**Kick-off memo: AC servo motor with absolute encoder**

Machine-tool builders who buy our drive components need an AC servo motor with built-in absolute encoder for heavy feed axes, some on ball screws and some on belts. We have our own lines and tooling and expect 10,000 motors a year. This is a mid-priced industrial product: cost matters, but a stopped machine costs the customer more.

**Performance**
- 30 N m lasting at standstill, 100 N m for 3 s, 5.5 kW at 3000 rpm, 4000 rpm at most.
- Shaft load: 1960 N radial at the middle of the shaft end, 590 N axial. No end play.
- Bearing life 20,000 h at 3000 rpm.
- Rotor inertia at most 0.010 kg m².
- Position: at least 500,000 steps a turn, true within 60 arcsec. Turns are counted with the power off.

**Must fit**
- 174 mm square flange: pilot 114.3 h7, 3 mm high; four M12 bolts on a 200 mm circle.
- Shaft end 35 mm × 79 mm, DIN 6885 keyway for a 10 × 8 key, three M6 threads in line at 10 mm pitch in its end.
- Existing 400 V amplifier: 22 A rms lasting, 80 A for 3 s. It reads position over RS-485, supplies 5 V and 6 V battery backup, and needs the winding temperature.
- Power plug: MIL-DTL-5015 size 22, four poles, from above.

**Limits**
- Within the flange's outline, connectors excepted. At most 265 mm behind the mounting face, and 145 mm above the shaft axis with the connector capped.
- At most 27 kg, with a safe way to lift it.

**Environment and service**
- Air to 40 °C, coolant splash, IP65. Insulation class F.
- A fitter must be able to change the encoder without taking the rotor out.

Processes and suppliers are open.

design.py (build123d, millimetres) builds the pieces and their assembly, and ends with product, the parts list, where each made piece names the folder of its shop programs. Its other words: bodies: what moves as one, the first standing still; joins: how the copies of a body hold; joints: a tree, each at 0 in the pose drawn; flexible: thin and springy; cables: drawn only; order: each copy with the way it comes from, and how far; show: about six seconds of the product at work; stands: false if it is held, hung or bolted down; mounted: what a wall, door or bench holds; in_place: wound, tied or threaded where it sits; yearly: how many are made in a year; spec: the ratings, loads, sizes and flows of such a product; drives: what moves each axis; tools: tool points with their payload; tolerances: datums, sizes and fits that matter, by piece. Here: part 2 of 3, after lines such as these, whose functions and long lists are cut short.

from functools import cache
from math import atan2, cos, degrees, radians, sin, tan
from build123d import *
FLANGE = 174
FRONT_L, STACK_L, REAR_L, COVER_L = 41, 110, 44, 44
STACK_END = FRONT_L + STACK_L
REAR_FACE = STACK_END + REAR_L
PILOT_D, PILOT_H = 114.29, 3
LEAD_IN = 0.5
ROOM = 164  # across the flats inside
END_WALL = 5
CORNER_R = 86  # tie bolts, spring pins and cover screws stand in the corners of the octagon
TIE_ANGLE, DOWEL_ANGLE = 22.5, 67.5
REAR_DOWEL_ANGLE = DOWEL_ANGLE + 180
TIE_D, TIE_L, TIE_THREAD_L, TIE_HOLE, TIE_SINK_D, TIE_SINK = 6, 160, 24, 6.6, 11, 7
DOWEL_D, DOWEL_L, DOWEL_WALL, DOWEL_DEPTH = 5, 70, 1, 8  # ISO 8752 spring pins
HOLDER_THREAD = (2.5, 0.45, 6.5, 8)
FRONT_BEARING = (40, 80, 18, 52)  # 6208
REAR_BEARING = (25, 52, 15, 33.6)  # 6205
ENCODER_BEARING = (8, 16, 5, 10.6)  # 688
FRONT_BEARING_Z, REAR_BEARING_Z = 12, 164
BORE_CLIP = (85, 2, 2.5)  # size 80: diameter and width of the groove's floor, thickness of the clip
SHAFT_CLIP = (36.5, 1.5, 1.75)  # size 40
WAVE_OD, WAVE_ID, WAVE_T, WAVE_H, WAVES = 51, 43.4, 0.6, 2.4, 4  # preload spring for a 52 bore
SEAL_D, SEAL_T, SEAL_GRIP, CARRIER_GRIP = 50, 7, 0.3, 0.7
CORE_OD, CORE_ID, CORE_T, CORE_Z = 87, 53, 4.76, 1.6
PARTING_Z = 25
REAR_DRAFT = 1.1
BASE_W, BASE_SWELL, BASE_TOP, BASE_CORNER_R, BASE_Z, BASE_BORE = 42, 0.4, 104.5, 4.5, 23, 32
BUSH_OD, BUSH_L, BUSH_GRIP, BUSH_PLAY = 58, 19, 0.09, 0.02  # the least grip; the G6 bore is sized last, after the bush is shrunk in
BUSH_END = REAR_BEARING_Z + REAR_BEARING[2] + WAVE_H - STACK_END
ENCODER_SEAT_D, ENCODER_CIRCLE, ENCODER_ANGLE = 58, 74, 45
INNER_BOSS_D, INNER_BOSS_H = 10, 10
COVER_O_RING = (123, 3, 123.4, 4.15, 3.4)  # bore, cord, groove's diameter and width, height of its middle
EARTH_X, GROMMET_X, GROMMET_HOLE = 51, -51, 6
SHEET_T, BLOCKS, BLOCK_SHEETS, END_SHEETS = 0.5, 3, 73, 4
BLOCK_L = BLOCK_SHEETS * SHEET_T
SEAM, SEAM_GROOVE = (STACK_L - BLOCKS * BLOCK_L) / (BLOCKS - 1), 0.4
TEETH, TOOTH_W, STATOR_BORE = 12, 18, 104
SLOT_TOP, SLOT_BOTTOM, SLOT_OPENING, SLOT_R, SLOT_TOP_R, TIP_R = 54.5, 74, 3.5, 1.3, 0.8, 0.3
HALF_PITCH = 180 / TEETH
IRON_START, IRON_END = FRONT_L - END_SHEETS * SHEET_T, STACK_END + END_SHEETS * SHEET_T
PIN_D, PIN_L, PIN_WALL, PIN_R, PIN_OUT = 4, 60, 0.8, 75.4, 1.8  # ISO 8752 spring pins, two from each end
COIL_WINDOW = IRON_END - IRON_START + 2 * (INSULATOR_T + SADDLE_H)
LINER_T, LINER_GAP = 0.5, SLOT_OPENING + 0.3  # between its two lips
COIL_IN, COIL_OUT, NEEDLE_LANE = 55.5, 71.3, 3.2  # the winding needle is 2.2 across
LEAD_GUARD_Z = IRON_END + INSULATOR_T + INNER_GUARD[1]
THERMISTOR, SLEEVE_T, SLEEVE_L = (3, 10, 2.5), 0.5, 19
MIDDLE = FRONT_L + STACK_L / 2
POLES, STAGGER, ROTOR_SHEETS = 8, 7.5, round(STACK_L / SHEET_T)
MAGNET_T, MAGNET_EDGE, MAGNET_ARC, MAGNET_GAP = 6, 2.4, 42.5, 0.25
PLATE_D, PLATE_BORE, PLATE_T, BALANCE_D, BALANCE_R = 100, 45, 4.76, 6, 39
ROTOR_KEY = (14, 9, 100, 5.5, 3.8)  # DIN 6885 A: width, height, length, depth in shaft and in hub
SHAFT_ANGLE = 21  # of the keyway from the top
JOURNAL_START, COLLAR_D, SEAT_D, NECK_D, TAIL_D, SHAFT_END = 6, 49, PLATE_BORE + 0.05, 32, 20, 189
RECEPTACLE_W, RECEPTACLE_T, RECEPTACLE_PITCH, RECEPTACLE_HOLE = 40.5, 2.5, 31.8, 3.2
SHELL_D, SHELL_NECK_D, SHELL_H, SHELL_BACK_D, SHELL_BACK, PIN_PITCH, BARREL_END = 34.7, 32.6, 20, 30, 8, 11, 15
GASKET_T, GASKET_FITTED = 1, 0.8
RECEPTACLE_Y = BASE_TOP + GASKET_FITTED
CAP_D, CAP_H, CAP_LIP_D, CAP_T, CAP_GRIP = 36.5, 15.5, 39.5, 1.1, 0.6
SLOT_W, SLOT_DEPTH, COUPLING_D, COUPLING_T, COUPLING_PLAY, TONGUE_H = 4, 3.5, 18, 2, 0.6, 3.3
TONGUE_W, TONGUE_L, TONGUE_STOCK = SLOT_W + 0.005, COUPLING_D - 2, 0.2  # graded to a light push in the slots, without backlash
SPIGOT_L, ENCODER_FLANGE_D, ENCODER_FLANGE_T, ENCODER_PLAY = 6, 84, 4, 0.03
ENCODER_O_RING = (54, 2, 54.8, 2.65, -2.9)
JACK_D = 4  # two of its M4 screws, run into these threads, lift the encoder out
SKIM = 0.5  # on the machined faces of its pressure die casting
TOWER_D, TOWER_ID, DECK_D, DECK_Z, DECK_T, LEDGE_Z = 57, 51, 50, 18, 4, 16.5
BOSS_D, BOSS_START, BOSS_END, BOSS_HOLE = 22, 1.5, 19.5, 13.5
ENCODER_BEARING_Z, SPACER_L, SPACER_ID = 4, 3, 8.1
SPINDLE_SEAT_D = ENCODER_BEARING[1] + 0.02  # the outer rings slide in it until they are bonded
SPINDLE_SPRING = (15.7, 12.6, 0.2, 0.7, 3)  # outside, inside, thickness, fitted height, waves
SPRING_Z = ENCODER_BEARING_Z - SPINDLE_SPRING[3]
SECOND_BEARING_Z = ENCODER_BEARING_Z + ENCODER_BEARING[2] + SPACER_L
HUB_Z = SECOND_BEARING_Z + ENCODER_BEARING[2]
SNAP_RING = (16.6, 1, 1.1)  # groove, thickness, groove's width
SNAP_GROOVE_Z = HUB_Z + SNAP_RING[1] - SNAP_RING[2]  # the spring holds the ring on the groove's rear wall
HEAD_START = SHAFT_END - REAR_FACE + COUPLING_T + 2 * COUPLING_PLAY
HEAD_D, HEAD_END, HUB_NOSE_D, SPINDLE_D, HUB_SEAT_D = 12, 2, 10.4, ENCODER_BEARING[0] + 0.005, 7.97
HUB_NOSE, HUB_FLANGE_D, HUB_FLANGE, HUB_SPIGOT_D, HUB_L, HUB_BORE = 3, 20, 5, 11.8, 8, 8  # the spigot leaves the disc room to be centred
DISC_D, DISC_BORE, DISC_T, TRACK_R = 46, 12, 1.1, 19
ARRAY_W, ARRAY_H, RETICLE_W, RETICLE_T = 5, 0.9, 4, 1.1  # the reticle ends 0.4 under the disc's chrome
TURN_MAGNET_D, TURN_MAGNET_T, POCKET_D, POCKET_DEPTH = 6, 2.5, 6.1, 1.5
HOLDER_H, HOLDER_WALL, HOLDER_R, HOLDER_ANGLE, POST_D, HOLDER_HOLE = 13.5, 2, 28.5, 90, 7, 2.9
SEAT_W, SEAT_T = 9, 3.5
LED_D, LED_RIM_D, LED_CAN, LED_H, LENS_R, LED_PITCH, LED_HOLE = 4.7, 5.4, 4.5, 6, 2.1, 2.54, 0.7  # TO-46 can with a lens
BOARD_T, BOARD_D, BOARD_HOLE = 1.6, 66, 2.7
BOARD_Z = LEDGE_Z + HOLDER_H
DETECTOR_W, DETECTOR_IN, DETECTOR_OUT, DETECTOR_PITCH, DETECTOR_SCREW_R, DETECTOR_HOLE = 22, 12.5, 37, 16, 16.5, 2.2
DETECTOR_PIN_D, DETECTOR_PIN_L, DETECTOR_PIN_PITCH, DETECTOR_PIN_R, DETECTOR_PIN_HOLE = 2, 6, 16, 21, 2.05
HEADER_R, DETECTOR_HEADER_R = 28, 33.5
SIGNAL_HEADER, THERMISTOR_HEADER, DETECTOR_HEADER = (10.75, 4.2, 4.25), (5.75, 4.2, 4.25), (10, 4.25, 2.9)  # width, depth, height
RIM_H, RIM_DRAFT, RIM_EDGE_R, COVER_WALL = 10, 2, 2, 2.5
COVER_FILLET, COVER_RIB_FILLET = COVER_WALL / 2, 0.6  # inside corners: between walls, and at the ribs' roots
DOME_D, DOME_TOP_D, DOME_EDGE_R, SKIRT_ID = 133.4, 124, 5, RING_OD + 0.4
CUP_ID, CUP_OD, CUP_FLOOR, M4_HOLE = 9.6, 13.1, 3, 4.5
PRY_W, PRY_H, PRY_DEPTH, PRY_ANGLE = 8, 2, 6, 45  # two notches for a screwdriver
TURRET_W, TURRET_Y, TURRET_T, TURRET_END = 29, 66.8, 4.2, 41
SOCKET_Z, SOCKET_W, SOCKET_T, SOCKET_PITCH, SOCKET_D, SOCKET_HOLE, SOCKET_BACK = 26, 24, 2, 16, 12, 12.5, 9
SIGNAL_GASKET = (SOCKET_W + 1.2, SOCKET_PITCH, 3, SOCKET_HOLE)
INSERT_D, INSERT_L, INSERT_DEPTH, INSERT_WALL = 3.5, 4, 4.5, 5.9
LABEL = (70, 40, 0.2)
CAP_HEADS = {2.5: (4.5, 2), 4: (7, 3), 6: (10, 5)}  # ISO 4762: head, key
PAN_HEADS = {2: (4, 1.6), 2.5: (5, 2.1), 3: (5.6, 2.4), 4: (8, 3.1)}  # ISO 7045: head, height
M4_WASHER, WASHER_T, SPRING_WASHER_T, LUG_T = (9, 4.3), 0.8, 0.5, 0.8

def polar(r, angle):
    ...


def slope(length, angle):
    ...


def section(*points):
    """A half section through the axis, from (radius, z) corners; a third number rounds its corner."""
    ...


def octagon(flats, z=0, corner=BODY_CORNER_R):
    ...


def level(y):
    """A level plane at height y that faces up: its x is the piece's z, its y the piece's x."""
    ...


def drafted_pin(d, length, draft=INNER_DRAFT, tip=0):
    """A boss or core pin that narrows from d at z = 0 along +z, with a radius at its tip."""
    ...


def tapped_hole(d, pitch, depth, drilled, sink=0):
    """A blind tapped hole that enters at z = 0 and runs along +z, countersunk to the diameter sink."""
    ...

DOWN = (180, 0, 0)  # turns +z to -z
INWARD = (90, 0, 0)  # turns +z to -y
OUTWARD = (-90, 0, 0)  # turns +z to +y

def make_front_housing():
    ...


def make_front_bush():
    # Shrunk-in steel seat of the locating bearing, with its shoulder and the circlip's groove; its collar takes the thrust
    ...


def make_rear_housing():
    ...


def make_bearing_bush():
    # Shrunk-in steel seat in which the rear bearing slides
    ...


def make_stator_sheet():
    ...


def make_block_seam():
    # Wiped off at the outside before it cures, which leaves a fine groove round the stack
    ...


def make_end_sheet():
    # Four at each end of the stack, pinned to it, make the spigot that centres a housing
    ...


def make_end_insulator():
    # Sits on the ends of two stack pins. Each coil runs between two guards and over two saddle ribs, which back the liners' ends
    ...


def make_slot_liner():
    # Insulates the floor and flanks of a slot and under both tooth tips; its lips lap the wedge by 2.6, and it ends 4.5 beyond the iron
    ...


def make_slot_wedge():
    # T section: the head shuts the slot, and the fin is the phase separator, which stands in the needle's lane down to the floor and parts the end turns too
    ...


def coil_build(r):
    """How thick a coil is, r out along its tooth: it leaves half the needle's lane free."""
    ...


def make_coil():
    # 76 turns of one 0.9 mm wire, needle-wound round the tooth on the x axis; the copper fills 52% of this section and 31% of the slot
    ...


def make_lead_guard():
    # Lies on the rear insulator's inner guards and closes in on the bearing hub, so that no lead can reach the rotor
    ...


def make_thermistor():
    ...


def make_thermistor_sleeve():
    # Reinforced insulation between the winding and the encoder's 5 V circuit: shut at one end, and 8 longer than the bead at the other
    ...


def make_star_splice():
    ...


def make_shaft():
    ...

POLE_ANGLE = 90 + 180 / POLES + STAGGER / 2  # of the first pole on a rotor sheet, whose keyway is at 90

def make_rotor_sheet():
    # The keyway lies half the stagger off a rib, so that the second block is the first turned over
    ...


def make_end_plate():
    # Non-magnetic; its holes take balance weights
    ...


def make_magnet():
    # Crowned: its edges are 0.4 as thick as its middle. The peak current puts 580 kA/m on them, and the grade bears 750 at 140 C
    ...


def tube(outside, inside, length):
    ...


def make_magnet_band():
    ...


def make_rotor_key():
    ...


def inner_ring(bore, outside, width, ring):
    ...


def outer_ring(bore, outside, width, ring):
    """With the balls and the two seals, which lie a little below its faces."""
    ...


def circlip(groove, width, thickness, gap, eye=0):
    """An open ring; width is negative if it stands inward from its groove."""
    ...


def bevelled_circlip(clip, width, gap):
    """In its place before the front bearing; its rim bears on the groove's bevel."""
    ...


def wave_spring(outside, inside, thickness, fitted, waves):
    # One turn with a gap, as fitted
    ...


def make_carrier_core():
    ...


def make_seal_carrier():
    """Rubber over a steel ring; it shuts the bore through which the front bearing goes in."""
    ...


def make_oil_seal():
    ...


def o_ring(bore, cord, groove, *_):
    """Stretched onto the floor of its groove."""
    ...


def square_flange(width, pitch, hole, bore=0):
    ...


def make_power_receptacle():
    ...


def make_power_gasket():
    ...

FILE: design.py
def make_shipping_cap():
    """Pushed over the receptacle's thread; its mouth is at z = 0."""
    grip, r, inside = (SHELL_D - CAP_GRIP) / 2, CAP_D / 2, CAP_H - CAP_T
    with BuildPart() as part:
        revolve(section((grip + 0.5, 0), (r, 0), (r + 0.2, inside - 1), (r + 0.7, inside), (CAP_LIP_D / 2, inside + 0.3), (CAP_LIP_D / 2, CAP_H), (0, CAP_H), (0, inside), (grip - 0.5, inside), (grip, inside - 0.5), (grip + 0.15, 0.5)))
    return part.part


def make_signal_socket():
    # Ten pins in a keyed, sealed shell
    with BuildPart() as part:
        extrude(square_flange(SOCKET_W, SOCKET_PITCH, HOLDER_HOLE), amount=SOCKET_T)
        revolve(section((0, -SOCKET_BACK), (SOCKET_D / 2, -SOCKET_BACK), (SOCKET_D / 2, 0), (7, 0), (7, 10.5), (6.5, 11), (5.5, 11), (5.5, 3), (0, 3)))
        with Locations((0, 5.5, 7)):
            Box(1.5, 1.6, 8)
        with Locations((0, 0, 6)):
            for radius, count in ((3.5, 8), (1.1, 2)):
                with PolarLocations(radius, count, 22.5):
                    Cylinder(0.4, 7)
    return part.part


def make_signal_gasket():
    with BuildPart() as part:
        extrude(square_flange(*SIGNAL_GASKET), amount=GASKET_T)
    return part.part


def make_earth_lug():
    with BuildPart() as part:
        with BuildSketch():
            Circle(4.5)
            Rectangle(5, 14, align=(Align.CENTER, Align.MIN))
            Circle(2.15, mode=Mode.SUBTRACT)
        extrude(amount=LUG_T)
        with Locations(Location((0, 11, 2.7), INWARD)):
            Cylinder(2.6, 7)
    return part.part


def make_grommet():
    r = (GROMMET_HOLE + SEAL_GRIP) / 2
    with BuildPart() as part:
        revolve(section((1.2, 1.5), (r + 2, 1.5), (r + 2, 0), (r, 0), (r, -END_WALL), (r + 0.8, -END_WALL), (r - 0.5, -END_WALL - 2), (1.2, -END_WALL - 2)))
    return part.part


def header(width, depth, height):
    """A side-entry board socket with its keyed plug; the wires leave toward +x."""
    with BuildPart() as part:
        Box(depth, width, height, align=(Align.CENTER, Align.CENTER, Align.MIN))
        with Locations((depth / 2, 0, height / 2)):
            Box(3, width - 1.5, height - 1)
    return part.part


# ---------------------------------------------------------------- encoder


TONGUES = ((0, 0, -1), (COUPLING_T, 90, 1))  # root, angle, way


def coupling_blank():
    with BuildPart() as part:
        Cylinder(COUPLING_D / 2, COUPLING_T, align=(Align.CENTER, Align.CENTER, Align.MIN))
        for z, angle, way in TONGUES:
            with BuildSketch(Plane.XY.offset(z)):
                RectangleRounded(TONGUE_L, TONGUE_W + 2 * TONGUE_STOCK, 1, rotation=angle)
            extrude(amount=way * TONGUE_H, taper=1)
        ends = part.faces().sort_by(Axis.Z)
        chamfer(ends[0].edges() + ends[-1].edges(), 0.5)
    return part.part


def make_coupling():
    """Oldham disc: one tongue lies in the motor's shaft, the other across it in the encoder's; their flanks are milled."""
    with BuildPart() as part:
        add(coupling_blank())
        for z, angle, way in TONGUES:
            with BuildSketch(Plane.XY.offset(z)):
                Circle(COUPLING_D)
                Rectangle(2 * COUPLING_D, TONGUE_W, rotation=angle, mode=Mode.SUBTRACT)
            extrude(amount=way * TONGUE_H, mode=Mode.SUBTRACT)
    return part.part


@cache
def encoder_casting():
    spigot, flange, tower, inside, boss, seat = ENCODER_SEAT_D / 2 + SKIM, ENCODER_FLANGE_D / 2, TOWER_D / 2, TOWER_ID / 2, BOSS_D / 2, ENCODER_BEARING[1] / 2
    ceiling, deck, ledge = DECK_Z - DECK_T, DECK_Z + SKIM, LEDGE_Z + SKIM
    with BuildPart() as part:
        half = section(
            (inside, -SPIGOT_L - SKIM), (spigot - 0.2, -SPIGOT_L - SKIM), (spigot + 0.1, -SKIM, 0.8), (flange, -SKIM), (flange - 0.2, ENCODER_FLANGE_T), (tower + 0.4, ENCODER_FLANGE_T, 1),
            (tower, ledge), (DECK_D / 2 + SKIM + 0.1, ledge), (DECK_D / 2 + SKIM, deck), (boss + SKIM + 0.1, deck), (boss + SKIM, BOSS_END + SKIM), (seat - 0.3, BOSS_END + SKIM),
            (seat - 1, SPRING_Z + SKIM), (BOSS_HOLE / 2 - 0.3, SPRING_Z + SKIM), (BOSS_HOLE / 2 - 0.5, BOSS_START), (boss, BOSS_START), (boss + 0.6, ceiling, 1), (inside - 0.8, ceiling, 1))
        revolve(half)
        with Locations((0, 0, ENCODER_FLANGE_T - 1)), PolarLocations(HOLDER_R + 0.6, 3, HOLDER_ANGLE):
            add(drafted_pin(POST_D, ledge - ENCODER_FLANGE_T + 1))
    return part.part


def make_encoder_base():
    spigot, seat, groove, deck = (ENCODER_SEAT_D - ENCODER_PLAY) / 2, SPINDLE_SEAT_D / 2, SNAP_RING[0] / 2, DECK_D / 2
    _, _, groove_d, groove_w, groove_z = ENCODER_O_RING
    low, high, out = groove_z - groove_w / 2, groove_z + groove_w / 2, ENCODER_FLANGE_D
    with BuildPart() as part:
        add(encoder_casting())
        revolve(section((TOWER_ID / 2 - 2, -SPIGOT_L - 1), (out, -SPIGOT_L - 1), (out, 0), (spigot, 0), (spigot, high), (groove_d / 2, high), (groove_d / 2, low), (spigot, low),
                        (spigot, LEAD_IN - SPIGOT_L), (spigot - LEAD_IN, -SPIGOT_L), (TOWER_ID / 2 - 2, -SPIGOT_L)), mode=Mode.SUBTRACT)
        turned = section(
            (0, BOSS_END + 1), (out, BOSS_END + 1), (out, LEDGE_Z), (deck, LEDGE_Z), (deck, DECK_Z - 0.3), (deck - 0.3, DECK_Z), (BOSS_D / 2, DECK_Z), (BOSS_D / 2, BOSS_END), (seat + 0.3, BOSS_END), (seat, BOSS_END - 0.3),
            (seat, SNAP_GROOVE_Z + SNAP_RING[2]), (groove, SNAP_GROOVE_Z + SNAP_RING[2]), (groove, SNAP_GROOVE_Z), (seat, SNAP_GROOVE_Z), (seat, SPRING_Z), (BOSS_HOLE / 2, SPRING_Z), (BOSS_HOLE / 2, 0), (0, 0))
        revolve(turned, mode=Mode.SUBTRACT)
        with PolarLocations(ENCODER_CIRCLE / 2, 4, ENCODER_ANGLE):
            Hole(M4_HOLE / 2)
        with PolarLocations(ENCODER_CIRCLE / 2, 2):
            Hole(JACK_D / 2)
        with Locations(Location((0, 0, LEDGE_Z), DOWN)), PolarLocations(HOLDER_R, 3, -HOLDER_ANGLE):
            add(tapped_hole(*HOLDER_THREAD), mode=Mode.SUBTRACT)
        with Locations((0, -DETECTOR_SCREW_R, DECK_Z)), GridLocations(DETECTOR_PITCH, 1, 2, 1):
            Hole(1, DECK_T + 1)  # M2
        with Locations((0, -DETECTOR_PIN_R, DECK_Z)), GridLocations(DETECTOR_PIN_PITCH, 1, 2, 1):
            Hole(DETECTOR_PIN_D / 2, DECK_T + 1)
    return part.part


def make_encoder_shaft():
    head, nose, r, seat, end = HEAD_D / 2, HUB_NOSE_D / 2, SPINDLE_D / 2, HUB_SEAT_D / 2, HUB_Z + HUB_L
    with BuildPart() as part:
        revolve(section((0, HEAD_START), (head - 0.3, HEAD_START), (head, HEAD_START + 0.3), (head, HEAD_END), (nose, HEAD_END), (nose, ENCODER_BEARING_Z), (r, ENCODER_BEARING_Z),
                        (r, HUB_Z - 0.2), (seat, HUB_Z - 0.2), (seat, end - LEAD_IN), (seat - LEAD_IN, end), (0, end)))
        with Locations((0, 0, end)):
            Hole(POCKET_D / 2, POCKET_DEPTH)
        with Locations((0, 0, HEAD_START)):
            Box(SLOT_W, HEAD_D + 2, 2 * SLOT_DEPTH, mode=Mode.SUBTRACT)
    return part.part


def make_bearing_spacer():
    # Between the two inner rings
    return tube(HUB_NOSE_D, SPACER_ID, SPACER_L)


def rod(d, length):
    with BuildPart() as part:
        Cylinder(d / 2, length, align=(Align.CENTER, Align.CENTER, Align.MIN))
        chamfer(part.edges().filter_by(GeomType.CIRCLE), 0.2)
    return part.part


def make_disc_hub():
    bore, nose, flange, spigot = HUB_BORE / 2, HUB_NOSE_D / 2, HUB_FLANGE_D / 2, HUB_SPIGOT_D / 2
    with BuildPart() as part:
        revolve(section((bore + 0.3, 0), (nose, 0), (nose, HUB_NOSE), (flange, HUB_NOSE), (flange, HUB_FLANGE), (spigot, HUB_FLANGE), (spigot, HUB_L - 0.3), (spigot - 0.3, HUB_L), (bore, HUB_L), (bore, 0.3)))
    return part.part


def make_emitter_holder():
    """Dust ring round the disc, with the emitter's seat above the detector and three posts for the main board."""
    inside, outside = DECK_D / 2 + 0.25, DECK_D / 2 + HOLDER_WALL + 0.4
    with BuildPart() as part:
        revolve(section((inside, 0), (outside - 0.2, 0), (outside, HOLDER_H), (inside - 0.2, HOLDER_H)))
        with Locations(Location((0, 0, HOLDER_H), DOWN)), PolarLocations(HOLDER_R, 3, -HOLDER_ANGLE):
            add(drafted_pin(POST_D - 0.6, HOLDER_H, 1))
        with BuildSketch(Plane.XY.offset(HOLDER_H - SEAT_T)):
            with Locations((0, -TRACK_R)):
                Circle(SEAT_W / 2)
                Rectangle(SEAT_W, inside + 1 - TRACK_R, align=(Align.CENTER, Align.MAX))
        extrude(amount=SEAT_T)
        with Locations((0, -TRACK_R, HOLDER_H)):
            CounterBoreHole(LED_D / 2 + 0.03, LED_RIM_D / 2 + 0.2, 0.5, SEAT_T + 1)
        with PolarLocations(HOLDER_R, 3, HOLDER_ANGLE):
            add(drafted_pin(HOLDER_HOLE + 0.25, HOLDER_H, 0.55), mode=Mode.SUBTRACT)
        # notch over the detector board
        with BuildSketch():
            with Locations((0, -inside)):
                Rectangle(DETECTOR_W + 0.8, 12)
        extrude(amount=DECK_Z - LEDGE_Z + BOARD_T + 0.2, taper=1, mode=Mode.SUBTRACT)
    return part.part


def make_emitter():
    """A point source in the focus of a lens: a parallel beam 4 across, which covers the three tracks."""
    with BuildPart() as part:
        Cylinder(LED_RIM_D / 2, 0.4, align=(Align.CENTER, Align.CENTER, Align.MIN))
        Cylinder(LED_D / 2, LED_CAN, align=(Align.CENTER, Align.CENTER, Align.MIN))
        with Locations((0, 0, LED_H)):
            Sphere(LENS_R, align=(Align.CENTER, Align.CENTER, Align.MAX), arc_size1=0)
        with GridLocations(LED_PITCH, 1, 2, 1):
            Cylinder(0.22, 3, align=(Align.CENTER, Align.CENTER, Align.MAX))
    return part.part


def make_read_head():
    """The photodiode array, with the reticle that its maker aligns and bonds on it."""
    with BuildPart() as part:
        Box(ARRAY_W, ARRAY_W, ARRAY_H, align=(Align.CENTER, Align.CENTER, Align.MIN))
        with Locations((0, 0, ARRAY_H)):
            Box(RETICLE_W, RETICLE_W, RETICLE_T, align=(Align.CENTER, Align.CENTER, Align.MIN))
    return part.part


def make_main_board():
    with BuildPart() as part:
        with BuildSketch():
            Circle(BOARD_D / 2)
            with PolarLocations(HOLDER_R, 3, HOLDER_ANGLE):
                Circle(BOARD_HOLE / 2, mode=Mode.SUBTRACT)
            with Locations((0, -TRACK_R)), GridLocations(LED_PITCH, 1, 2, 1):
                Circle(LED_HOLE / 2, mode=Mode.SUBTRACT)  # the emitter's leads
        extrude(amount=BOARD_T)
    return part.part


def make_detector_board():
    with BuildPart() as part:
        with BuildSketch():
            with Locations((0, -DETECTOR_IN)):
                Rectangle(DETECTOR_W, DETECTOR_OUT - DETECTOR_IN, align=(Align.CENTER, Align.MAX))
            with Locations((0, -DETECTOR_SCREW_R)), GridLocations(DETECTOR_PITCH, 1, 2, 1):
                Circle(DETECTOR_HOLE / 2, mode=Mode.SUBTRACT)
            with Locations((0, -DETECTOR_PIN_R)), GridLocations(DETECTOR_PIN_PITCH, 1, 2, 1):
                Circle(DETECTOR_PIN_HOLE / 2, mode=Mode.SUBTRACT)
        extrude(amount=BOARD_T)
    return part.part


# ---------------------------------------------------------------- rear cover


@cache
def cover_room():
    """The room under the dome."""
    skirt, top = SKIRT_ID / 2, COVER_L - COVER_WALL
    with BuildPart() as room:
        with BuildSketch(Plane.XZ) as half:
            Polygon((0, 0), (skirt + 0.7, 0), (skirt + 0.05, 1.2), (skirt - 0.05, RIM_H), (DOME_TOP_D / 2 - COVER_WALL + 0.3, top), (0, top), align=None)
            fillet(half.vertices().group_by(Axis.Y)[-1].sort_by(Axis.X)[-1], DOME_EDGE_R - COVER_WALL)
        revolve(axis=Axis.Z)
        with BuildSketch(Plane.XY.offset(RIM_H)):
            RectangleRounded(TURRET_W - 2 * COVER_WALL, 2 * (TURRET_Y - TURRET_T) - ROOM / 2, 1.5)
            with Locations((0, TURRET_Y - TURRET_T + 0.2)):
                RectangleRounded(TURRET_W - 2 * COVER_WALL, 20, 1.5, align=(Align.CENTER, Align.MAX))
        extrude(amount=TURRET_END - COVER_WALL - RIM_H, taper=0.6)
        # two pads keep the inserts' holes blind
        with BuildSketch(Plane.XY.offset(TURRET_END - COVER_WALL)):
            with Locations((0, TURRET_Y - INSERT_WALL)), GridLocations(SOCKET_PITCH + 3, 1, 2, 1):
                RectangleRounded(9, INSERT_WALL, 1, align=(Align.CENTER, Align.MIN))
        extrude(amount=SOCKET_Z - SOCKET_PITCH / 2 - INSERT_D - TURRET_END + COVER_WALL, taper=0.6, mode=Mode.SUBTRACT)
    return room.part


COVER_FLATS = FLANGE - 2 * slope(REAR_L - PARTING_Z, REAR_DRAFT)


def pry_notches():
    """In the rim's edge, on two opposite facets, each under a rib."""
    with BuildPart() as notches:
        with BuildSketch():
            with PolarLocations(COVER_FLATS / 2 - PRY_DEPTH / 2 + 0.5, 2, PRY_ANGLE):
                Rectangle(PRY_DEPTH + 1, PRY_W + 0.4)
        extrude(amount=PRY_H, taper=5)
    return notches.part


def rim_room():
    """The room under the shelf, between the rim, the dome's skirt and a cup for each screw."""
    with BuildPart() as room:
        with BuildSketch() as mouth:
            RegularPolygon(COVER_FLATS / 2 - COVER_WALL, 8, major_radius=False, rotation=TIE_ANGLE)
            Circle(DOME_D / 2 - 0.1, mode=Mode.SUBTRACT)
            with PolarLocations(CORNER_R, 4, DOWEL_ANGLE):
                Circle(CUP_OD / 2, mode=Mode.SUBTRACT)
            fillet(mouth.vertices().filter_by(lambda v: v.center().length > DOME_D / 2), COVER_FILLET + 0.5)
        extrude(amount=RIM_H - COVER_WALL, taper=RIM_DRAFT)
        fillet(room.faces().sort_by(Axis.Z)[-1].edges(), COVER_FILLET)
    return room.part


def make_rear_cover():
    flats, shelf = COVER_FLATS, RIM_H - COVER_WALL
    with BuildPart() as part:
        extrude(octagon(flats), amount=RIM_H, taper=RIM_DRAFT)
        fillet(part.faces().sort_by(Axis.Z)[-1].edges(), RIM_EDGE_R)
        revolve(section((0, RIM_H), (DOME_D / 2, RIM_H), (DOME_TOP_D / 2, COVER_L, DOME_EDGE_R), (0, COVER_L)))
        # flat turret for the signal socket
        with BuildSketch(level(TURRET_Y - 15)) as face:
            Polygon((shelf + 1, -TURRET_W / 2 - 0.5), (TURRET_END, -TURRET_W / 2), (TURRET_END, TURRET_W / 2), (shelf + 1, TURRET_W / 2 + 0.5), align=None)
            fillet(face.vertices().group_by(Axis.X)[-1], 3)
        extrude(amount=15)
        dome_root = part.edges().filter_by(GeomType.CIRCLE).filter_by(lambda e: abs(e.radius - DOME_D / 2) < 0.01)
        fillet(part.edges(Select.NEW) + dome_root, COVER_FILLET)
        add(rim_room(), mode=Mode.SUBTRACT)
        # ribs under the shelf
        with BuildSketch(Plane.XY.offset(shelf + 0.5)):
            with PolarLocations((flats + DOME_D) / 4 - 1.2, 8):
                Rectangle((flats - DOME_D) / 2 - 0.5, 1.6)
        extrude(amount=0.5 - shelf, taper=1)
        fillet(part.edges(Select.NEW).filter_by(lambda e: e.center().Z > 2), COVER_RIB_FILLET)
        add(cover_room(), mode=Mode.SUBTRACT)
        add(pry_notches(), mode=Mode.SUBTRACT)
        with Locations(Location((0, 0, RIM_H), DOWN)), PolarLocations(CORNER_R, 4, -DOWEL_ANGLE):
            add(drafted_pin(CUP_ID + 0.2, RIM_H - CUP_FLOOR, 1, tip=0.25), mode=Mode.SUBTRACT)
            Hole(M4_HOLE / 2)
        with Locations(Location((0, TURRET_Y, SOCKET_Z), INWARD)):
            add(drafted_pin(SOCKET_HOLE + 0.2, TURRET_T + 2, 1), mode=Mode.SUBTRACT)
            with GridLocations(SOCKET_PITCH, SOCKET_PITCH, 2, 2):
                Cylinder(INSERT_D / 2, INSERT_DEPTH, align=(Align.CENTER, Align.CENTER, Align.MIN), mode=Mode.SUBTRACT)
    return part.part


def make_rating_plate():
    # On the back of the dome; its print states the 73 A to which the amplifier's current limit is set
    with BuildPart() as part:
        with BuildSketch():
            RectangleRounded(*LABEL[:2], 3)
        extrude(amount=LABEL[2])
    return part.part


# ---------------------------------------------------------------- screws and pins


def shank(d, length):
    with BuildPart() as part:
        Cylinder(d / 2, length, align=(Align.CENTER, Align.CENTER, Align.MAX))
        chamfer(part.edges().sort_by(Axis.Z)[0], d / 10)
    return part.part


def cap_screw(d, length):
    head, key = CAP_HEADS[d]
    with BuildPart() as part:
        Cylinder(head / 2, d, align=(Align.CENTER, Align.CENTER, Align.MIN))
        chamfer(part.edges().sort_by(Axis.Z)[-1], d / 12)
        add(shank(d, length))
        with BuildSketch(Plane.XY.offset(d)):
            RegularPolygon(key / 2, 6, major_radius=False)
        extrude(amount=-0.55 * d, mode=Mode.SUBTRACT)
    return part.part


def pan_screw(d, length):
    head, height = PAN_HEADS[d]
    with BuildPart() as part:
        Cylinder(head / 2, height, align=(Align.CENTER, Align.CENTER, Align.MIN))
        fillet(part.edges().sort_by(Axis.Z)[-1], 0.55 * height)
        add(shank(d, length))
        with BuildSketch(Plane.XY.offset(height)):
            Rectangle(0.5 * head, 0.2 * d)
            Rectangle(0.2 * d, 0.5 * head)
        extrude(amount=-0.55 * height, mode=Mode.SUBTRACT)
    return part.part


def make_tie_bolt():
    # An M6 socket cap screw, longer than stock lengths
    return cap_screw(TIE_D, TIE_L)


def make_insert():
    with BuildPart() as part:
        revolve(section((1.25, 0), (INSERT_D / 2, 0), (INSERT_D / 2, -INSERT_L), (1.25, -INSERT_L)))
    return part.part


def slotted_pin(d, length, wall):
    with BuildPart() as part:
        add(tube(d, d - 2 * wall, length))
        chamfer(part.edges().filter_by(GeomType.CIRCLE).group_by(SortBy.RADIUS)[-1], wall / 2)
        Box(0.6, d, length, align=(Align.CENTER, Align.MIN, Align.MIN), mode=Mode.SUBTRACT)
    return part.part


def make_spring_pin():
    # Clocks a housing; the two together bite into every varnished sheet and so earth the stack
    return slotted_pin(DOWEL_D, DOWEL_L, DOWEL_WALL)


def make_stack_pin():
    # Each pair holds an insulator, four end sheets, the outer block and the middle one in line
    return slotted_pin(PIN_D, PIN_L, PIN_WALL)


# ---------------------------------------------------------------- places

AXIS_HEIGHT = FLANGE / 2
MOTOR = Location(Plane((0, 0, AXIS_HEIGHT), x_dir=(-1, 0, 0), z_dir=(0, 1, 0)))  # the shaft points to -y
ROTOR = MOTOR * Rot(0, 0, SHAFT_ANGLE)
ENCODER = MOTOR * Pos(0, 0, REAR_FACE)
SPINDLE = ROTOR * Pos(0, 0, REAR_FACE)
RECEPTACLE = MOTOR * Location((0, RECEPTACLE_Y, STACK_END + BASE_Z), OUTWARD)
SOCKET = ENCODER * Location((0, TURRET_Y + GASKET_FITTED, SOCKET_Z), OUTWARD)
EARTH_Z = REAR_FACE - END_WALL - INNER_BOSS_H
EARTH = MOTOR * Location((EARTH_X, 0, EARTH_Z), (0, 180, 0))
COIL_SLOPE = degrees(atan2(coil_build(COIL_OUT) - coil_build(COIL_IN), COIL_OUT - COIL_IN))  # by which the end turns rise outward
THERMISTOR_R, THERMISTOR_ANGLE, STAR_R, STAR_ANGLE = 58.5, 180, 60.5, 60
OTHER_END = Pos(0, 0, 2 * MIDDLE) * Rot(*DOWN)  # takes a place at the stator's rear to its front


def turn_top(r):
    """How far back the rear end turns reach, r from the axis."""
    return MIDDLE + COIL_WINDOW / 2 + coil_build(r)


def on_coil(r, angle):
    return Rot(0, 0, angle) * Pos(r, 0, turn_top(r)) * Rot(0, -COIL_SLOPE, 0)


THERMISTOR_SLEEVE = on_coil(THERMISTOR_R, THERMISTOR_ANGLE) * Rot(0, 0, 180)


def around(radius, count, start, z):
    return [Pos(*polar(radius, start + 360 * k / count), z) for k in range(count)]


def corners(pitch, z):
    return [Pos(x * pitch / 2, y * pitch / 2, z) for x in (-1, 1) for y in (-1, 1)]


if __name__ == "__main__":
    stator_sheet, seam, end_sheet, rotor_sheet = make_stator_sheet(), make_block_seam(), make_end_sheet(), make_rotor_sheet()
    insulator, liner, wedge, coil = make_end_insulator(), make_slot_liner(), make_slot_wedge(), make_coil()
    magnet, end_plate, spring_pin, stack_pin = make_magnet(), make_end_plate(), make_spring_pin(), make_stack_pin()
    small_inner, small_outer, detector_header = inner_ring(*ENCODER_BEARING), outer_ring(*ENCODER_BEARING), header(*DETECTOR_HEADER)
    tie_bolt, m4_screw, holder_screw = make_tie_bolt(), cap_screw(4, 12), cap_screw(2.5, 20)
    receptacle_screw, socket_screw, detector_screw = pan_screw(3, 12), pan_screw(2.5, 6), pan_screw(2, 5)
    washer, insert, detector_pin = tube(*M4_WASHER, WASHER_T), make_insert(), rod(DETECTOR_PIN_D, DETECTOR_PIN_L)
    slot_places = [MOTOR * Rot(0, 0, HALF_PITCH * (2 * k + 1)) * Pos(0, 0, MIDDLE) for k in range(TEETH)]
    sheet_places = [FRONT_L + block * (BLOCK_L + SEAM) + k * SHEET_T for block in range(BLOCKS) for k in range(BLOCK_SHEETS)]
    pin_places = [*around(PIN_R, 2, 0, IRON_START - PIN_OUT), *around(PIN_R, 2, 90, IRON_END + PIN_OUT - PIN_L)]
    end_places = [start + k * SHEET_T for start in (IRON_START, STACK_END) for k in range(END_SHEETS)]
    rows = ((FRONT_L, POLE_ANGLE), (MIDDLE, POLE_ANGLE - STAGGER))
    turned_over = Pos(0, 0, SHEET_T) * Rot(0, 180, 0)
    assembly = Compound(children=[
        MOTOR * make_front_housing(),  # Front housing-1
        MOTOR * make_front_bush(),  # Front bush-1
        MOTOR * Pos(0, 0, STACK_END) * make_rear_housing(),  # Rear housing-1
        MOTOR * Pos(0, 0, STACK_END + BUSH_END - BUSH_L) * make_bearing_bush(),  # Bearing bush-1
        *[MOTOR * at * Rot(*DOWN) * tie_bolt for at in around(CORNER_R, 4, TIE_ANGLE, TIE_SINK)],  # Tie bolt
        MOTOR * Pos(*polar(CORNER_R, DOWEL_ANGLE), FRONT_L - DOWEL_DEPTH + 0.5) * spring_pin,  # Spring pin-1
        MOTOR * Pos(*polar(CORNER_R, REAR_DOWEL_ANGLE), STACK_END + DOWEL_DEPTH - 0.5 - DOWEL_L) * spring_pin,  # Spring pin-2
        *[MOTOR * Pos(0, 0, z) * stator_sheet for z in sheet_places],  # Stator sheet
        *[MOTOR * Pos(0, 0, z - SEAM) * seam for z in sheet_places[BLOCK_SHEETS::BLOCK_SHEETS]],  # Block seam
        *[MOTOR * Pos(0, 0, z) * end_sheet for z in end_places],  # Stator end sheet
        *[MOTOR * at * stack_pin for at in pin_places],  # Stack pin
        MOTOR * Location((0, 0, IRON_START), DOWN) * insulator,  # End insulator-1
        MOTOR * Pos(0, 0, IRON_END) * Rot(0, 0, 90) * insulator,  # End insulator-2
        *[at * liner for at in slot_places],  # Slot liner
        *[at * Pos(SLOT_TOP + LINER_T, 0, 0) * Location(Plane.YZ) * wedge for at in slot_places],  # Slot wedge
        *[MOTOR * Rot(0, 0, 2 * HALF_PITCH * k) * Pos(0, 0, MIDDLE) * coil for k in range(TEETH)],  # Coil
        MOTOR * THERMISTOR_SLEEVE * make_thermistor_sleeve(),  # Thermistor sleeve-1
        MOTOR * THERMISTOR_SLEEVE * Pos(0, 2 * SLEEVE_T - SLEEVE_L / 2, SLEEVE_T) * make_thermistor(),  # Thermistor-1
        MOTOR * OTHER_END * on_coil(STAR_R, -STAR_ANGLE) * make_star_splice(),  # Star splice-1
        MOTOR * Pos(0, 0, LEAD_GUARD_Z) * make_lead_guard(),  # Lead guard-1
        ROTOR * make_shaft(),  # Shaft-1
        ROTOR * Pos(0, SEAT_D / 2 - ROTOR_KEY[3], MIDDLE) * make_rotor_key(),  # Rotor key-1
        *[ROTOR * Pos(0, 0, FRONT_L + k * SHEET_T) * rotor_sheet for k in range(ROTOR_SHEETS // 2)],  # Rotor sheet
        *[ROTOR * Pos(0, 0, MIDDLE + k * SHEET_T) * turned_over * rotor_sheet for k in range(ROTOR_SHEETS // 2)],  # Rotor sheet
        *[ROTOR * Location((0, 0, z), DOWN) * end_plate for z in (FRONT_L, STACK_END + PLATE_T)],  # End plate
        *[ROTOR * Rot(0, 0, angle + 360 * k / POLES) * Pos(0, 0, z + MAGNET_GAP) * magnet for z, angle in rows for k in range(POLES)],  # Magnet
        ROTOR * Pos(0, 0, FRONT_L) * make_magnet_band(),  # Magnet band-1
        ROTOR * Pos(0, 0, FRONT_BEARING_Z) * inner_ring(*FRONT_BEARING),  # Front bearing inner ring-1
        MOTOR * Pos(0, 0, FRONT_BEARING_Z) * outer_ring(*FRONT_BEARING),  # Front bearing outer ring-1
        ROTOR * Pos(0, 0, REAR_BEARING_Z) * inner_ring(*REAR_BEARING),  # Rear bearing inner ring-1

        MOTOR * Pos(0, 0, REAR_BEARING_Z) * outer_ring(*REAR_BEARING),  # Rear bearing outer ring-1
        MOTOR * bevelled_circlip(BORE_CLIP, -6, 14),  # Bore circlip-1
        ROTOR * bevelled_circlip(SHAFT_CLIP, 4.4, 3),  # Shaft circlip-1
        MOTOR * Pos(0, 0, REAR_BEARING_Z + REAR_BEARING[2]) * wave_spring(WAVE_OD, WAVE_ID, WAVE_T, WAVE_H, WAVES),  # Wave spring-1
        MOTOR * Pos(0, 0, -PILOT_H) * make_seal_carrier(),  # Seal carrier-1
        MOTOR * Pos(0, 0, CORE_Z - PILOT_H) * make_carrier_core(),  # Carrier core-1
        MOTOR * Pos(0, 0, -PILOT_H) * make_oil_seal(),  # Oil seal-1
        RECEPTACLE * make_power_receptacle(),  # Power receptacle-1
        RECEPTACLE * Pos(0, 0, -GASKET_FITTED) * make_power_gasket(),  # Power gasket-1
        *[RECEPTACLE * at * receptacle_screw for at in corners(RECEPTACLE_PITCH, RECEPTACLE_T)],  # Receptacle screw
        RECEPTACLE * Pos(0, 0, RECEPTACLE_T + SHELL_H + CAP_T - CAP_H) * make_shipping_cap(),  # Shipping cap-1
        EARTH * make_earth_lug(),  # Earth lug-1
        EARTH * Pos(0, 0, LUG_T) * tube(*M4_WASHER, SPRING_WASHER_T),  # Earth washer-1
        EARTH * Pos(0, 0, LUG_T + SPRING_WASHER_T) * pan_screw(4, 8),  # Earth screw-1
        ENCODER * Pos(GROMMET_X, 0, 0) * make_grommet(),  # Grommet-1
        ROTOR * Pos(0, 0, SHAFT_END + COUPLING_PLAY) * make_coupling(),  # Coupling-1
        ENCODER * make_encoder_base(),  # Encoder base-1
        ENCODER * Pos(0, 0, ENCODER_O_RING[4]) * o_ring(*ENCODER_O_RING),  # Encoder O-ring-1
        *[ENCODER * at * m4_screw for at in around(ENCODER_CIRCLE / 2, 4, ENCODER_ANGLE, ENCODER_FLANGE_T)],  # Encoder screw
        SPINDLE * make_encoder_shaft(),  # Encoder shaft-1
        *[SPINDLE * Pos(0, 0, z) * small_inner for z in (ENCODER_BEARING_Z, SECOND_BEARING_Z)],  # Encoder bearing inner ring
        *[ENCODER * Pos(0, 0, z) * small_outer for z in (ENCODER_BEARING_Z, SECOND_BEARING_Z)],  # Encoder bearing outer ring
        SPINDLE * Pos(0, 0, SECOND_BEARING_Z - SPACER_L) * make_bearing_spacer(),  # Bearing spacer-1
        ENCODER * Pos(0, 0, SPRING_Z) * wave_spring(*SPINDLE_SPRING),  # Spindle spring-1
        ENCODER * Pos(0, 0, HUB_Z) * circlip(SNAP_RING[0], -1.7, SNAP_RING[1], 4),  # Snap ring-1
        SPINDLE * Pos(0, 0, HUB_Z) * make_disc_hub(),  # Disc hub-1
        SPINDLE * Pos(0, 0, HUB_Z + HUB_FLANGE) * tube(DISC_D, DISC_BORE, DISC_T),  # Code disc-1
        SPINDLE * Pos(0, 0, HUB_Z + HUB_L - POCKET_DEPTH) * rod(TURN_MAGNET_D, TURN_MAGNET_T),  # Turn magnet-1
        ENCODER * Pos(0, 0, DECK_Z) * make_detector_board(),  # Detector board-1
        ENCODER * Pos(0, -TRACK_R, DECK_Z + BOARD_T) * make_read_head(),  # Read head-1
        *[ENCODER * Pos(x * DETECTOR_PIN_PITCH / 2, -DETECTOR_PIN_R, DECK_Z - DECK_T) * detector_pin for x in (-1, 1)],  # Detector pin
        *[ENCODER * Pos(x * DETECTOR_PITCH / 2, -DETECTOR_SCREW_R, DECK_Z + BOARD_T) * detector_screw for x in (-1, 1)],  # Detector screw
        ENCODER * Pos(0, 0, LEDGE_Z) * make_emitter_holder(),  # Emitter holder-1
        ENCODER * Location((0, -TRACK_R, BOARD_Z), DOWN) * make_emitter(),  # Emitter LED-1
        ENCODER * Pos(0, 0, BOARD_Z) * make_main_board(),  # Main board-1
        *[ENCODER * at * holder_screw for at in around(HOLDER_R, 3, HOLDER_ANGLE, BOARD_Z + BOARD_T)],  # Board screw
        ENCODER * Pos(HEADER_R, 0, BOARD_Z + BOARD_T) * header(*SIGNAL_HEADER),  # Signal header-1
        ENCODER * Rot(0, 0, 180) * Pos(HEADER_R, 0, BOARD_Z + BOARD_T) * header(*THERMISTOR_HEADER),  # Thermistor header-1
        ENCODER * Rot(0, 0, 270) * Pos(HEADER_R, 0, BOARD_Z + BOARD_T) * detector_header,  # Detector header-1
        ENCODER * Rot(0, 0, 270) * Pos(DETECTOR_HEADER_R, 0, DECK_Z + BOARD_T) * detector_header,  # Detector header-2
        ENCODER * make_rear_cover(),  # Rear cover-1
        ENCODER * Pos(0, 0, COVER_O_RING[4]) * o_ring(*COVER_O_RING),  # Cover O-ring-1
        *[ENCODER * at * washer for at in around(CORNER_R, 4, DOWEL_ANGLE, CUP_FLOOR)],  # Cover washer
        *[ENCODER * at * m4_screw for at in around(CORNER_R, 4, DOWEL_ANGLE, CUP_FLOOR + WASHER_T)],  # Cover screw
        SOCKET * make_signal_socket(),  # Signal socket-1
        SOCKET * Pos(0, 0, -GASKET_FITTED) * make_signal_gasket(),  # Signal gasket-1
        *[SOCKET * at * insert for at in corners(SOCKET_PITCH, -GASKET_FITTED)],  # Socket insert
        *[SOCKET * at * socket_screw for at in corners(SOCKET_PITCH, SOCKET_T)],  # Socket screw
        ENCODER * Pos(0, 0, COVER_L) * make_rating_plate(),  # Rating plate-1
    ])


# ---------------------------------------------------------------- wiring

LANES = {"U": (60, 67, "red"), "V": (90, 63, "white"), "W": (120, 59, "black")}  # first coil, radius of its links, sleeve
LEAD_D, LEAD_R, LINK_LIFT = 3.5, 70.3, 5.6
PIN_Y, PIN_X = RECEPTACLE_Y - BARREL_END, PIN_PITCH / 2
FRONT_PINS, REAR_PINS = STACK_END + BASE_Z - PIN_X, STACK_END + BASE_Z + PIN_X
LOW = FRONT_PINS + 6  # the lower loops pass over the links
PLUG_R, PLUG_Z = HEADER_R + 3.6, REAR_FACE + BOARD_Z + BOARD_T + 2.1


def world(x, y, z):
    return [round(v, 2) for v in (MOTOR * Pos(x, y, z)).position]


def above(r, angle, lift=LEAD_D / 2):
    """A place over the rear end turns."""
    return (*polar(r, angle), turn_top(r) + lift)


def cable(d, colour, path):
    steps = max(2, round(path.length / (3 * d + 2)))
    spots = [(path @ (k / steps), path % (k / steps)) for k in range(steps + 1)]
    return {"d": d, "finish": f"{colour} rubber", "through": [["frame", world(*p), [round(v, 3) for v in (-t.X, t.Z, t.Y)]] for p, t in spots]}


def wire(d, colour, *corners):
    """Straight runs, joined by bends of four diameters' radius."""
    return cable(d, colour, FilletPolyline(*corners, radius=4 * d))


def lead(colour, x, z, *loop):
    """From a crimp pin through a slack loop behind the lead guard, which lets the pin be drawn out of the base and clicked into the receptacle."""
    return cable(LEAD_D, colour, Spline((x, PIN_Y, z), (x, 80, max(z, FRONT_PINS + 2)), (x, 68, max(z, LOW)), *loop))


def link(phase, k):
    """From the start of a phase's k-th coil to the start of its next, over the two coils between."""
    first, r, colour = LANES[phase]
    start = first + 90 * k
    return cable(LEAD_D, colour, Spline(above(r, start + 3), *[above(r, start + a, LINK_LIFT) for a in (19, 32, 45, 58, 71)], above(r, start + 87)))


def star_link(way, k):
    """On the front end turns, from the k-th coil beside the star splice to the next: the two chains gather the ends of all coils."""
    start = 2 * HALF_PITCH * k
    places = [above(STAR_R, STAR_ANGLE + way * (start + a), LEAD_D / 2 + lift) for a, lift in ((2 if k else 7, 0), (16, 0.5), (28, 0))]
    return cable(LEAD_D, "grey", Spline(*[(x, y, 2 * MIDDLE - z) for x, y, z in places]))


def thermistor_lead():
    """Out of the sleeve, in a loop over the lead guard, and through the grommet."""
    x, y, z = (THERMISTOR_SLEEVE * Pos(0, 2 * SLEEVE_T + THERMISTOR[1] - SLEEVE_L / 2, SLEEVE_T + THERMISTOR[2] / 2)).position
    corners = (x, y, z), (x, 21, z), (-38, 21, z + 6.5), (GROMMET_X, 0, z + 12), (GROMMET_X, 0, PLUG_Z), (-PLUG_R, 0, PLUG_Z)
    return cable(2.4, "yellow", FilletPolyline(*corners, radius=8.4))


# Supply rails, sources and loads
#   400 V three-phase from the outside amplifier, 20 A rms at stall and 70 A rms for the 3 seconds that it allows the 100 N m peak: receptacle pins A, B, C -> 6 mm2 leads
#     -> first coil of U, V, W -> three links a phase, which put its four coils in parallel -> the other end of each coil -> star links -> star splice.
#     Leads and links are sleeved and laced to the end turns; the lacing is not drawn
#   Earth: pin D -> lug on a screw of its own, on a bare boss of the rear housing -> spring pins into the stack, tie bolts to the front housing.
#   Fuses, overload cut-out and stop circuit are in the amplifier, which reads the thermistor; there is no brake or fan.
#   5 V, 0.1 A from the amplifier, and 6 V, 0.1 mA backup from its battery: signal socket -> six-core cable -> J1 of the main board, with the RS-485 pair, which a TVS array clamps at J1, and the shield.
#   3.3 V, 0.06 A from the main board's regulator: controller, line driver, turn sensors, emitter LED, and by J2 and an eight-way flat cable the detector board.
#   Thermistor, in its 4 kV sleeve: double-insulated twin lead through the grommet -> J3 of the main board.
cables = [
    lead("red", PIN_X, FRONT_PINS, (13, 52, LOW - 2), (16, 42, LOW - 4), (32, 34, LOW - 2), (44, 47, LOW - 1), (42, 56, LOW - 3), above(LEAD_R, 62)),
    lead("white", -PIN_X, FRONT_PINS, (-4, 54, LOW), (-13, 44, LOW), (-26, 46, LOW), (-31, 56, LOW), (-26, 67, LOW - 1), (-15, 71, LOW - 4), above(LEAD_R, 93)),
    lead("black", -PIN_X, REAR_PINS, (-10, 54, REAR_PINS), (-24, 38, REAR_PINS + 1), (-41, 35, REAR_PINS), (-50, 44, LOW + 1), (-47, 56, LOW - 3), above(LEAD_R, 118)),
    lead("green", PIN_X, REAR_PINS, (9, 51, REAR_PINS), (22, 45, REAR_PINS), (35, 50, REAR_PINS), (48, 53, REAR_PINS + 1), (58, 45, REAR_PINS), (55, 27, REAR_PINS - 2), (EARTH_X, 14.5, EARTH_Z - 2.7)),
    *[link(phase, k) for phase in LANES for k in range(3)],
    *[star_link(way, k) for way, count in ((1, TEETH // 2), (-1, TEETH // 2 - 1)) for k in range(count)],
    thermistor_lead(),
    wire(2.8, "grey", (0, TURRET_Y + GASKET_FITTED - SOCKET_BACK, REAR_FACE + SOCKET_Z), (0, 46, REAR_FACE + SOCKET_Z), (36, 42, PLUG_Z - 4), (50, 20, PLUG_Z), (50, 0, PLUG_Z), (PLUG_R, 0, PLUG_Z)),
    wire(1, "white", (0, -DETECTOR_HEADER_R - 3.6, REAR_FACE + DECK_Z + BOARD_T + 1.45), (0, -46, REAR_FACE + DECK_Z + BOARD_T + 1.45), (0, -46, PLUG_Z - 0.65), (0, -PLUG_R, PLUG_Z - 0.65)),
]


# ---------------------------------------------------------------- product

FROM_FRONT, FROM_REAR, FROM_ABOVE = [0, -1, 0], [0, 1, 0], [0, 0, 1]


def copies(name, count, first=1):
    return [f"{name}-{k}" for k in range(first, count + 1)]


def put(names, way, travel):
    return {"put": [names] if isinstance(names, str) else names, "from": way, "travel": travel}


def outward(angle):
    x, y = polar(1, angle)
    return [round(-x, 4), 0, round(y, 4)]


def made(folder, material, finish):
    return {"folder": folder, "material": material, "finish": finish}


def bought(name, material, finish, **more):
    return {"bought": name, "material": material, "finish": finish, **more}


def bands(*rounds):
    """Round faces about the axis that are held closely: diameter, z, lower and upper deviation."""
    return {"features": [{"at": [d / 2, 0, z], "size": [under, over]} for d, z, under, over in rounds]}


def screw(name):
    return {"bought": name, "finish": "blackened steel"}


def split(names, parts):
    size = len(names) // parts
    return [names[k * size:(k + 1) * size] for k in range(parts)]


def block(name, sheets):
    """Sheets that the die stacks in its choke, and that leave it bonded."""
    return {"group": name, "steps": [{"put": [sheets[0]]}, *[put(sheet, FROM_REAR, 5) for sheet in sheets[1:]]]}


front_pack, rear_pack = split(copies("Stator end sheet", 2 * END_SHEETS), 2)
front_block, middle_block, rear_block = split(copies("Stator sheet", BLOCKS * BLOCK_SHEETS), BLOCKS)
stack = [*front_pack, *front_block, "Block seam-1", *middle_block, "Block seam-2", *rear_block, *rear_pack]
core = copies("Rotor sheet", ROTOR_SHEETS)
stack_pins, small_rings = copies("Stack pin", 4), [[f"Encoder bearing {ring} ring-{k}" for ring in ("inner", "outer")] for k in (1, 2)]
coils, magnets = copies("Coil", TEETH), copies("Magnet", 2 * POLES)
magnet_angles = [SHAFT_ANGLE + POLE_ANGLE - row * STAGGER + 360 * k / POLES for row in (0, 1) for k in range(POLES)]
FRONT_BALL_BEARING = "deep-groove ball bearing 6208-2RS C3 40 x 80 x 18"

product = {
    "name": "AC servo motor with absolute encoder, 30 N m, 4000 rpm, 400 V",
    "yearly": 10000,
    "pieces": {
        "Front housing": made("front_housing", "aluminium A356", "aluminium"),
        "Rear housing": made("rear_housing", "aluminium A356", "black paint"),
        "Front bush": made("front_bush", "steel C45", "steel"),
        "Bearing bush": made("bearing_bush", "steel C45", "steel"),
        "Tie bolt": made("tie_bolt", "bolt steel 23MnB4", "blackened steel"),
        "Stator sheet": made("stator_sheet", "electrical steel M400-50A", "black paint"),  # only the outside of the bonded stack is painted
        "Stator end sheet": made("stator_end_sheet", "electrical steel M400-50A", "steel"),
        "End insulator": made("end_insulator", "PPS-GF40", "#c9b48a plastic"),
        "Slot liner": made("slot_liner", "PPSU", "#d9b36a plastic"),
        "Slot wedge": made("slot_wedge", "PPS-GF40", "#c9b48a plastic"),
        "Lead guard": made("lead_guard", "PPS-GF40", "#c9b48a plastic"),
        "Shaft": made("shaft", "steel C45", "steel"),
        "Rotor sheet": made("rotor_sheet", "electrical steel M400-50A", "steel"),
        "End plate": made("end_plate", "stainless steel 304", "stainless steel"),
        "Seal carrier": made("seal_carrier", "rubber NBR", "#38383c rubber"),
        "Carrier core": made("carrier_core", "steel DC01", "steel"),
        "Power gasket": made("power_gasket", "rubber NBR", "black rubber"),
        "Shipping cap": {**made("shipping_cap", "LDPE", "#ea3f38 plastic"), "flexible": True},
        "Coupling": made("coupling", "PPS-GF40", "#c9b48a plastic"),
        "Encoder base": made("encoder_base", "aluminium A380", "aluminium"),
        "Encoder shaft": made("encoder_shaft", "stainless steel 303", "stainless steel"),
        "Bearing spacer": made("bearing_spacer", "stainless steel 303", "stainless steel"),
        "Disc hub": made("disc_hub", "stainless steel 303", "stainless steel"),
        "Emitter holder": made("emitter_holder", "PBT-GF30", "black plastic"),
        "Detector board": made("detector_board", "FR4", "green plastic"),
        "Main board": made("main_board", "FR4", "green plastic"),  # the chips on both boards are grades for 125 C
        "Rear cover": made("rear_cover", "PBT-GF30 V0", "#e03a34 plastic"),
        "Signal gasket": made("signal_gasket", "rubber FKM", "black rubber"),
        "Rating plate": made("rating_plate", "PET", "light grey plastic"),
        "Coil": bought("enamelled copper winding wire 0.9 mm, grade 2, class H, 23 m for a coil of 76 turns", "copper", "copper", grams=135),
        "Magnet": bought("sintered NdFeB arc magnet N40UH 34 x 6 x 54.5, in four bonded slices against eddy currents, epoxy-coated", "NdFeB", "dark grey paint", grams=70),
        "Block seam": bought("filled one-part epoxy adhesive, 180 C", "epoxy", "grey plastic"),
        "Magnet band": bought("glass-fibre banding tape with epoxy, 0.3 mm", "glass fibre", "#c9b981 plastic", grams=19),
        "Thermistor": bought("NTC thermistor 10k in epoxy, 180 C, with double-insulated leads", "epoxy", "yellow plastic"),
        "Thermistor sleeve": bought("closed-end insulating sleeve 4 x 19, three layers of polyimide, 4 kV, 200 C", "polyimide", "#b8741a plastic"),
        "Star splice": bought("insulated crimp splice 16 mm2, 100 A", "copper", "white plastic", grams=4),
        "Rotor key": bought("parallel key DIN 6885 A 14 x 9 x 100", "steel C45", "steel"),
        # balls, cage and seals of each bearing are drawn with its outer ring
        "Front bearing inner ring": bought(FRONT_BALL_BEARING, "bearing steel 100Cr6", "steel", grams=105),
        "Front bearing outer ring": bought(FRONT_BALL_BEARING, "bearing steel 100Cr6", "steel", grams=265),
        "Rear bearing inner ring": {"bought": "BEARING 6205"},
        "Rear bearing outer ring": {"bought": "BEARING 6205"},
        "Encoder bearing inner ring": {"bought": "BEARING 688"},
        "Encoder bearing outer ring": {"bought": "BEARING 688"},
        "Bore circlip": bought("bevelled internal circlip 80 x 2.5, 15 degrees", "spring steel", "blackened steel", flexible=True),
        "Shaft circlip": bought("bevelled external circlip 40 x 1.75, 15 degrees", "spring steel", "blackened steel", flexible=True),
        "Snap ring": bought("internal snap ring circlip SB 16 x 1", "spring steel", "blackened steel", flexible=True),
        "Wave spring": bought("wave spring washer 43.4 x 51 x 0.6, four waves, free height 3.6, 145 N at 2.4", "spring steel", "blackened steel", flexible=True),
        "Spindle spring": bought("wave spring washer 12.6 x 15.7 x 0.2, three waves, free height 1.1, 15 N at 0.7", "spring steel", "blackened steel", flexible=True),
        "Oil seal": bought("radial shaft seal DIN 3760 AS 35 x 50 x 7 NBR", "rubber NBR", "#38383c rubber", grams=10),
        "Encoder O-ring": {"bought": "ORING 54x2", "material": "rubber NBR"},
        "Cover O-ring": {"bought": "ORING 123x3", "material": "rubber NBR"},
        "Grommet": bought("rubber grommet 6 x 2.4", "rubber NBR", "black rubber"),
        "Power receptacle": bought("keyed power receptacle connector MS3452 22-22P, 4 rear-release crimp pins of size 8, 500 V 73 A peak", "aluminium", "black paint", grams=60),
        "Signal socket": bought("sealed round signal connector, 10 pins, 3 A, square flange", "zinc", "black paint", grams=16),
        "Earth lug": bought("ring terminal M4 for 6 mm2 earth wire", "copper", "tin"),
        "Code disc": bought("glass code disc 46 x 12 x 1.1, nonius tracks of 1024, 1023 and 992 lines", "glass", "clear"),
        "Emitter LED": bought("infrared point-source encoder LED 850 nm 20 mA with collimating lens, TO-46, beam parallel within 1 degree, 125 C", "steel", "nickel"),
        "Read head": bought("nonius photodiode array chip with bonded glass reticle, QFN 5 x 5 x 2, 3.3 V, 125 C", "epoxy", "black plastic"),
        "Turn magnet": bought("SmCo disc magnet 6 x 2.5, magnetised across", "SmCo", "nickel"),
        "Signal header": bought("6-way connector header with plug, pitch 1.25, 1 A, 105 C", "PA6", "white plastic"),
        "Thermistor header": bought("2-way connector header with plug, pitch 1.25, 1 A, 105 C", "PA6", "white plastic"),
        "Detector header": bought("8-way connector header with plug, pitch 1, 1 A, 105 C", "PA6", "white plastic"),
        "Spring pin": bought("slotted spring pin ISO 8752 5 x 70, bright", "spring steel", "steel"),
        "Stack pin": bought("slotted spring pin ISO 8752 4 x 60, bright", "spring steel", "steel"),
        "Detector pin": {"bought": "ISO2338 2x6"},
        # the tie bolts and all screws but the earth screw go in with medium thread-locker, which is no piece here
        "Encoder screw": screw("ISO4762 M4x12"),
        "Cover screw": screw("ISO4762 M4x12"),
        "Cover washer": {"bought": "ISO7089 M4"},
        "Board screw": screw("ISO4762 M2.5x20"),
        "Receptacle screw": screw("ISO7045 M3x12"),
        "Socket screw": screw("ISO7045 M2.5x6"),
        "Socket insert": {"bought": "INSERT M2.5x4"},
        "Detector screw": {"bought": "ISO7045 M2x5"},
        "Earth washer": {"bought": "DIN137 M4"},
        "Earth screw": {"bought": "ISO7045 M4x8"},
    },
    "bodies": {
        "frame": ["Front housing-1"],
        "rotor": ["Shaft-1", "Rotor key-1", *core, *copies("End plate", 2), *magnets, "Magnet band-1", "Front bearing inner ring-1", "Rear bearing inner ring-1", "Shaft circlip-1",
                  "Coupling-1", "Encoder shaft-1", *copies("Encoder bearing inner ring", 2), "Bearing spacer-1", "Disc hub-1", "Code disc-1", "Turn magnet-1"],
    },
    "joins": [
        *[[a, b, "glue"] for sheets in (stack, core) for a, b in zip(sheets, sheets[1:])],
        ["End insulator-1", stack[0], "glue"], ["End insulator-2", stack[-1], "glue"],
        *[[c, "End insulator-2", "tie"] for c in coils],  # each coil is wound round its tooth and both insulators
        *[[c, liner, "glue"] for c, liner in zip(coils, copies("Slot liner", TEETH))],
        *[[wedge, liner, "glue"] for wedge, liner in zip(copies("Slot wedge", TEETH), copies("Slot liner", TEETH))],
        ["Thermistor-1", "Thermistor sleeve-1", "glue"], ["Thermistor sleeve-1", coils[THERMISTOR_ANGLE * TEETH // 360], "glue"],
        ["Star splice-1", coils[STAR_ANGLE * TEETH // 360], "glue"], ["Lead guard-1", "End insulator-2", "glue"],
        # each pin grips every sheet that it passes; liquid sealant lies in the two housing joints and under the tie bolts' heads
        ["Spring pin-1", stack[END_SHEETS], "press"], ["Spring pin-1", "Front housing-1", "press"], ["Spring pin-2", stack[-END_SHEETS - 1], "press"], ["Spring pin-2", "Rear housing-1", "press"],
        *[[pin, sheet, "press"] for pin, sheet in zip(stack_pins, (front_pack[-1], front_pack[-1], rear_pack[0], rear_pack[0]))],
        ["Front bush-1", "Front housing-1", "press"], ["Bearing bush-1", "Rear housing-1", "press"],
        ["End plate-1", "Shaft-1", "press"], ["End plate-2", "Shaft-1", "press"], ["Rotor key-1", "Shaft-1", "press"], [core[0], "End plate-1", "glue"], [core[-1], "End plate-2", "glue"],
        [core[ROTOR_SHEETS // 2], "Shaft-1", "glue"],  # retaining compound fills the play of the whole bore and of the key
        # each magnet is glued to all the sheets under it, and the band is wound over all magnets
        *[[m, core[ROTOR_SHEETS // 4 + ROTOR_SHEETS // 2 * (k // POLES)], "glue"] for k, m in enumerate(magnets)],
        ["Magnet band-1", "Magnet-1", "tie"],
        ["Front bearing inner ring-1", "Shaft-1", "press"], ["Rear bearing inner ring-1", "Shaft-1", "press"], ["Front bearing outer ring-1", "Front bush-1", "press"],
        ["Seal carrier-1", "Carrier core-1", "overmould"], ["Seal carrier-1", "Front housing-1", "press"], ["Oil seal-1", "Seal carrier-1", "press"],
        ["Shipping cap-1", "Power receptacle-1", "press"], ["Grommet-1", "Rear housing-1", "press"],
        # the Oldham disc is a light push in both slots, and slides along them to take up misalignment
        ["Coupling-1", "Shaft-1", "press"], ["Coupling-1", "Encoder shaft-1", "press"],
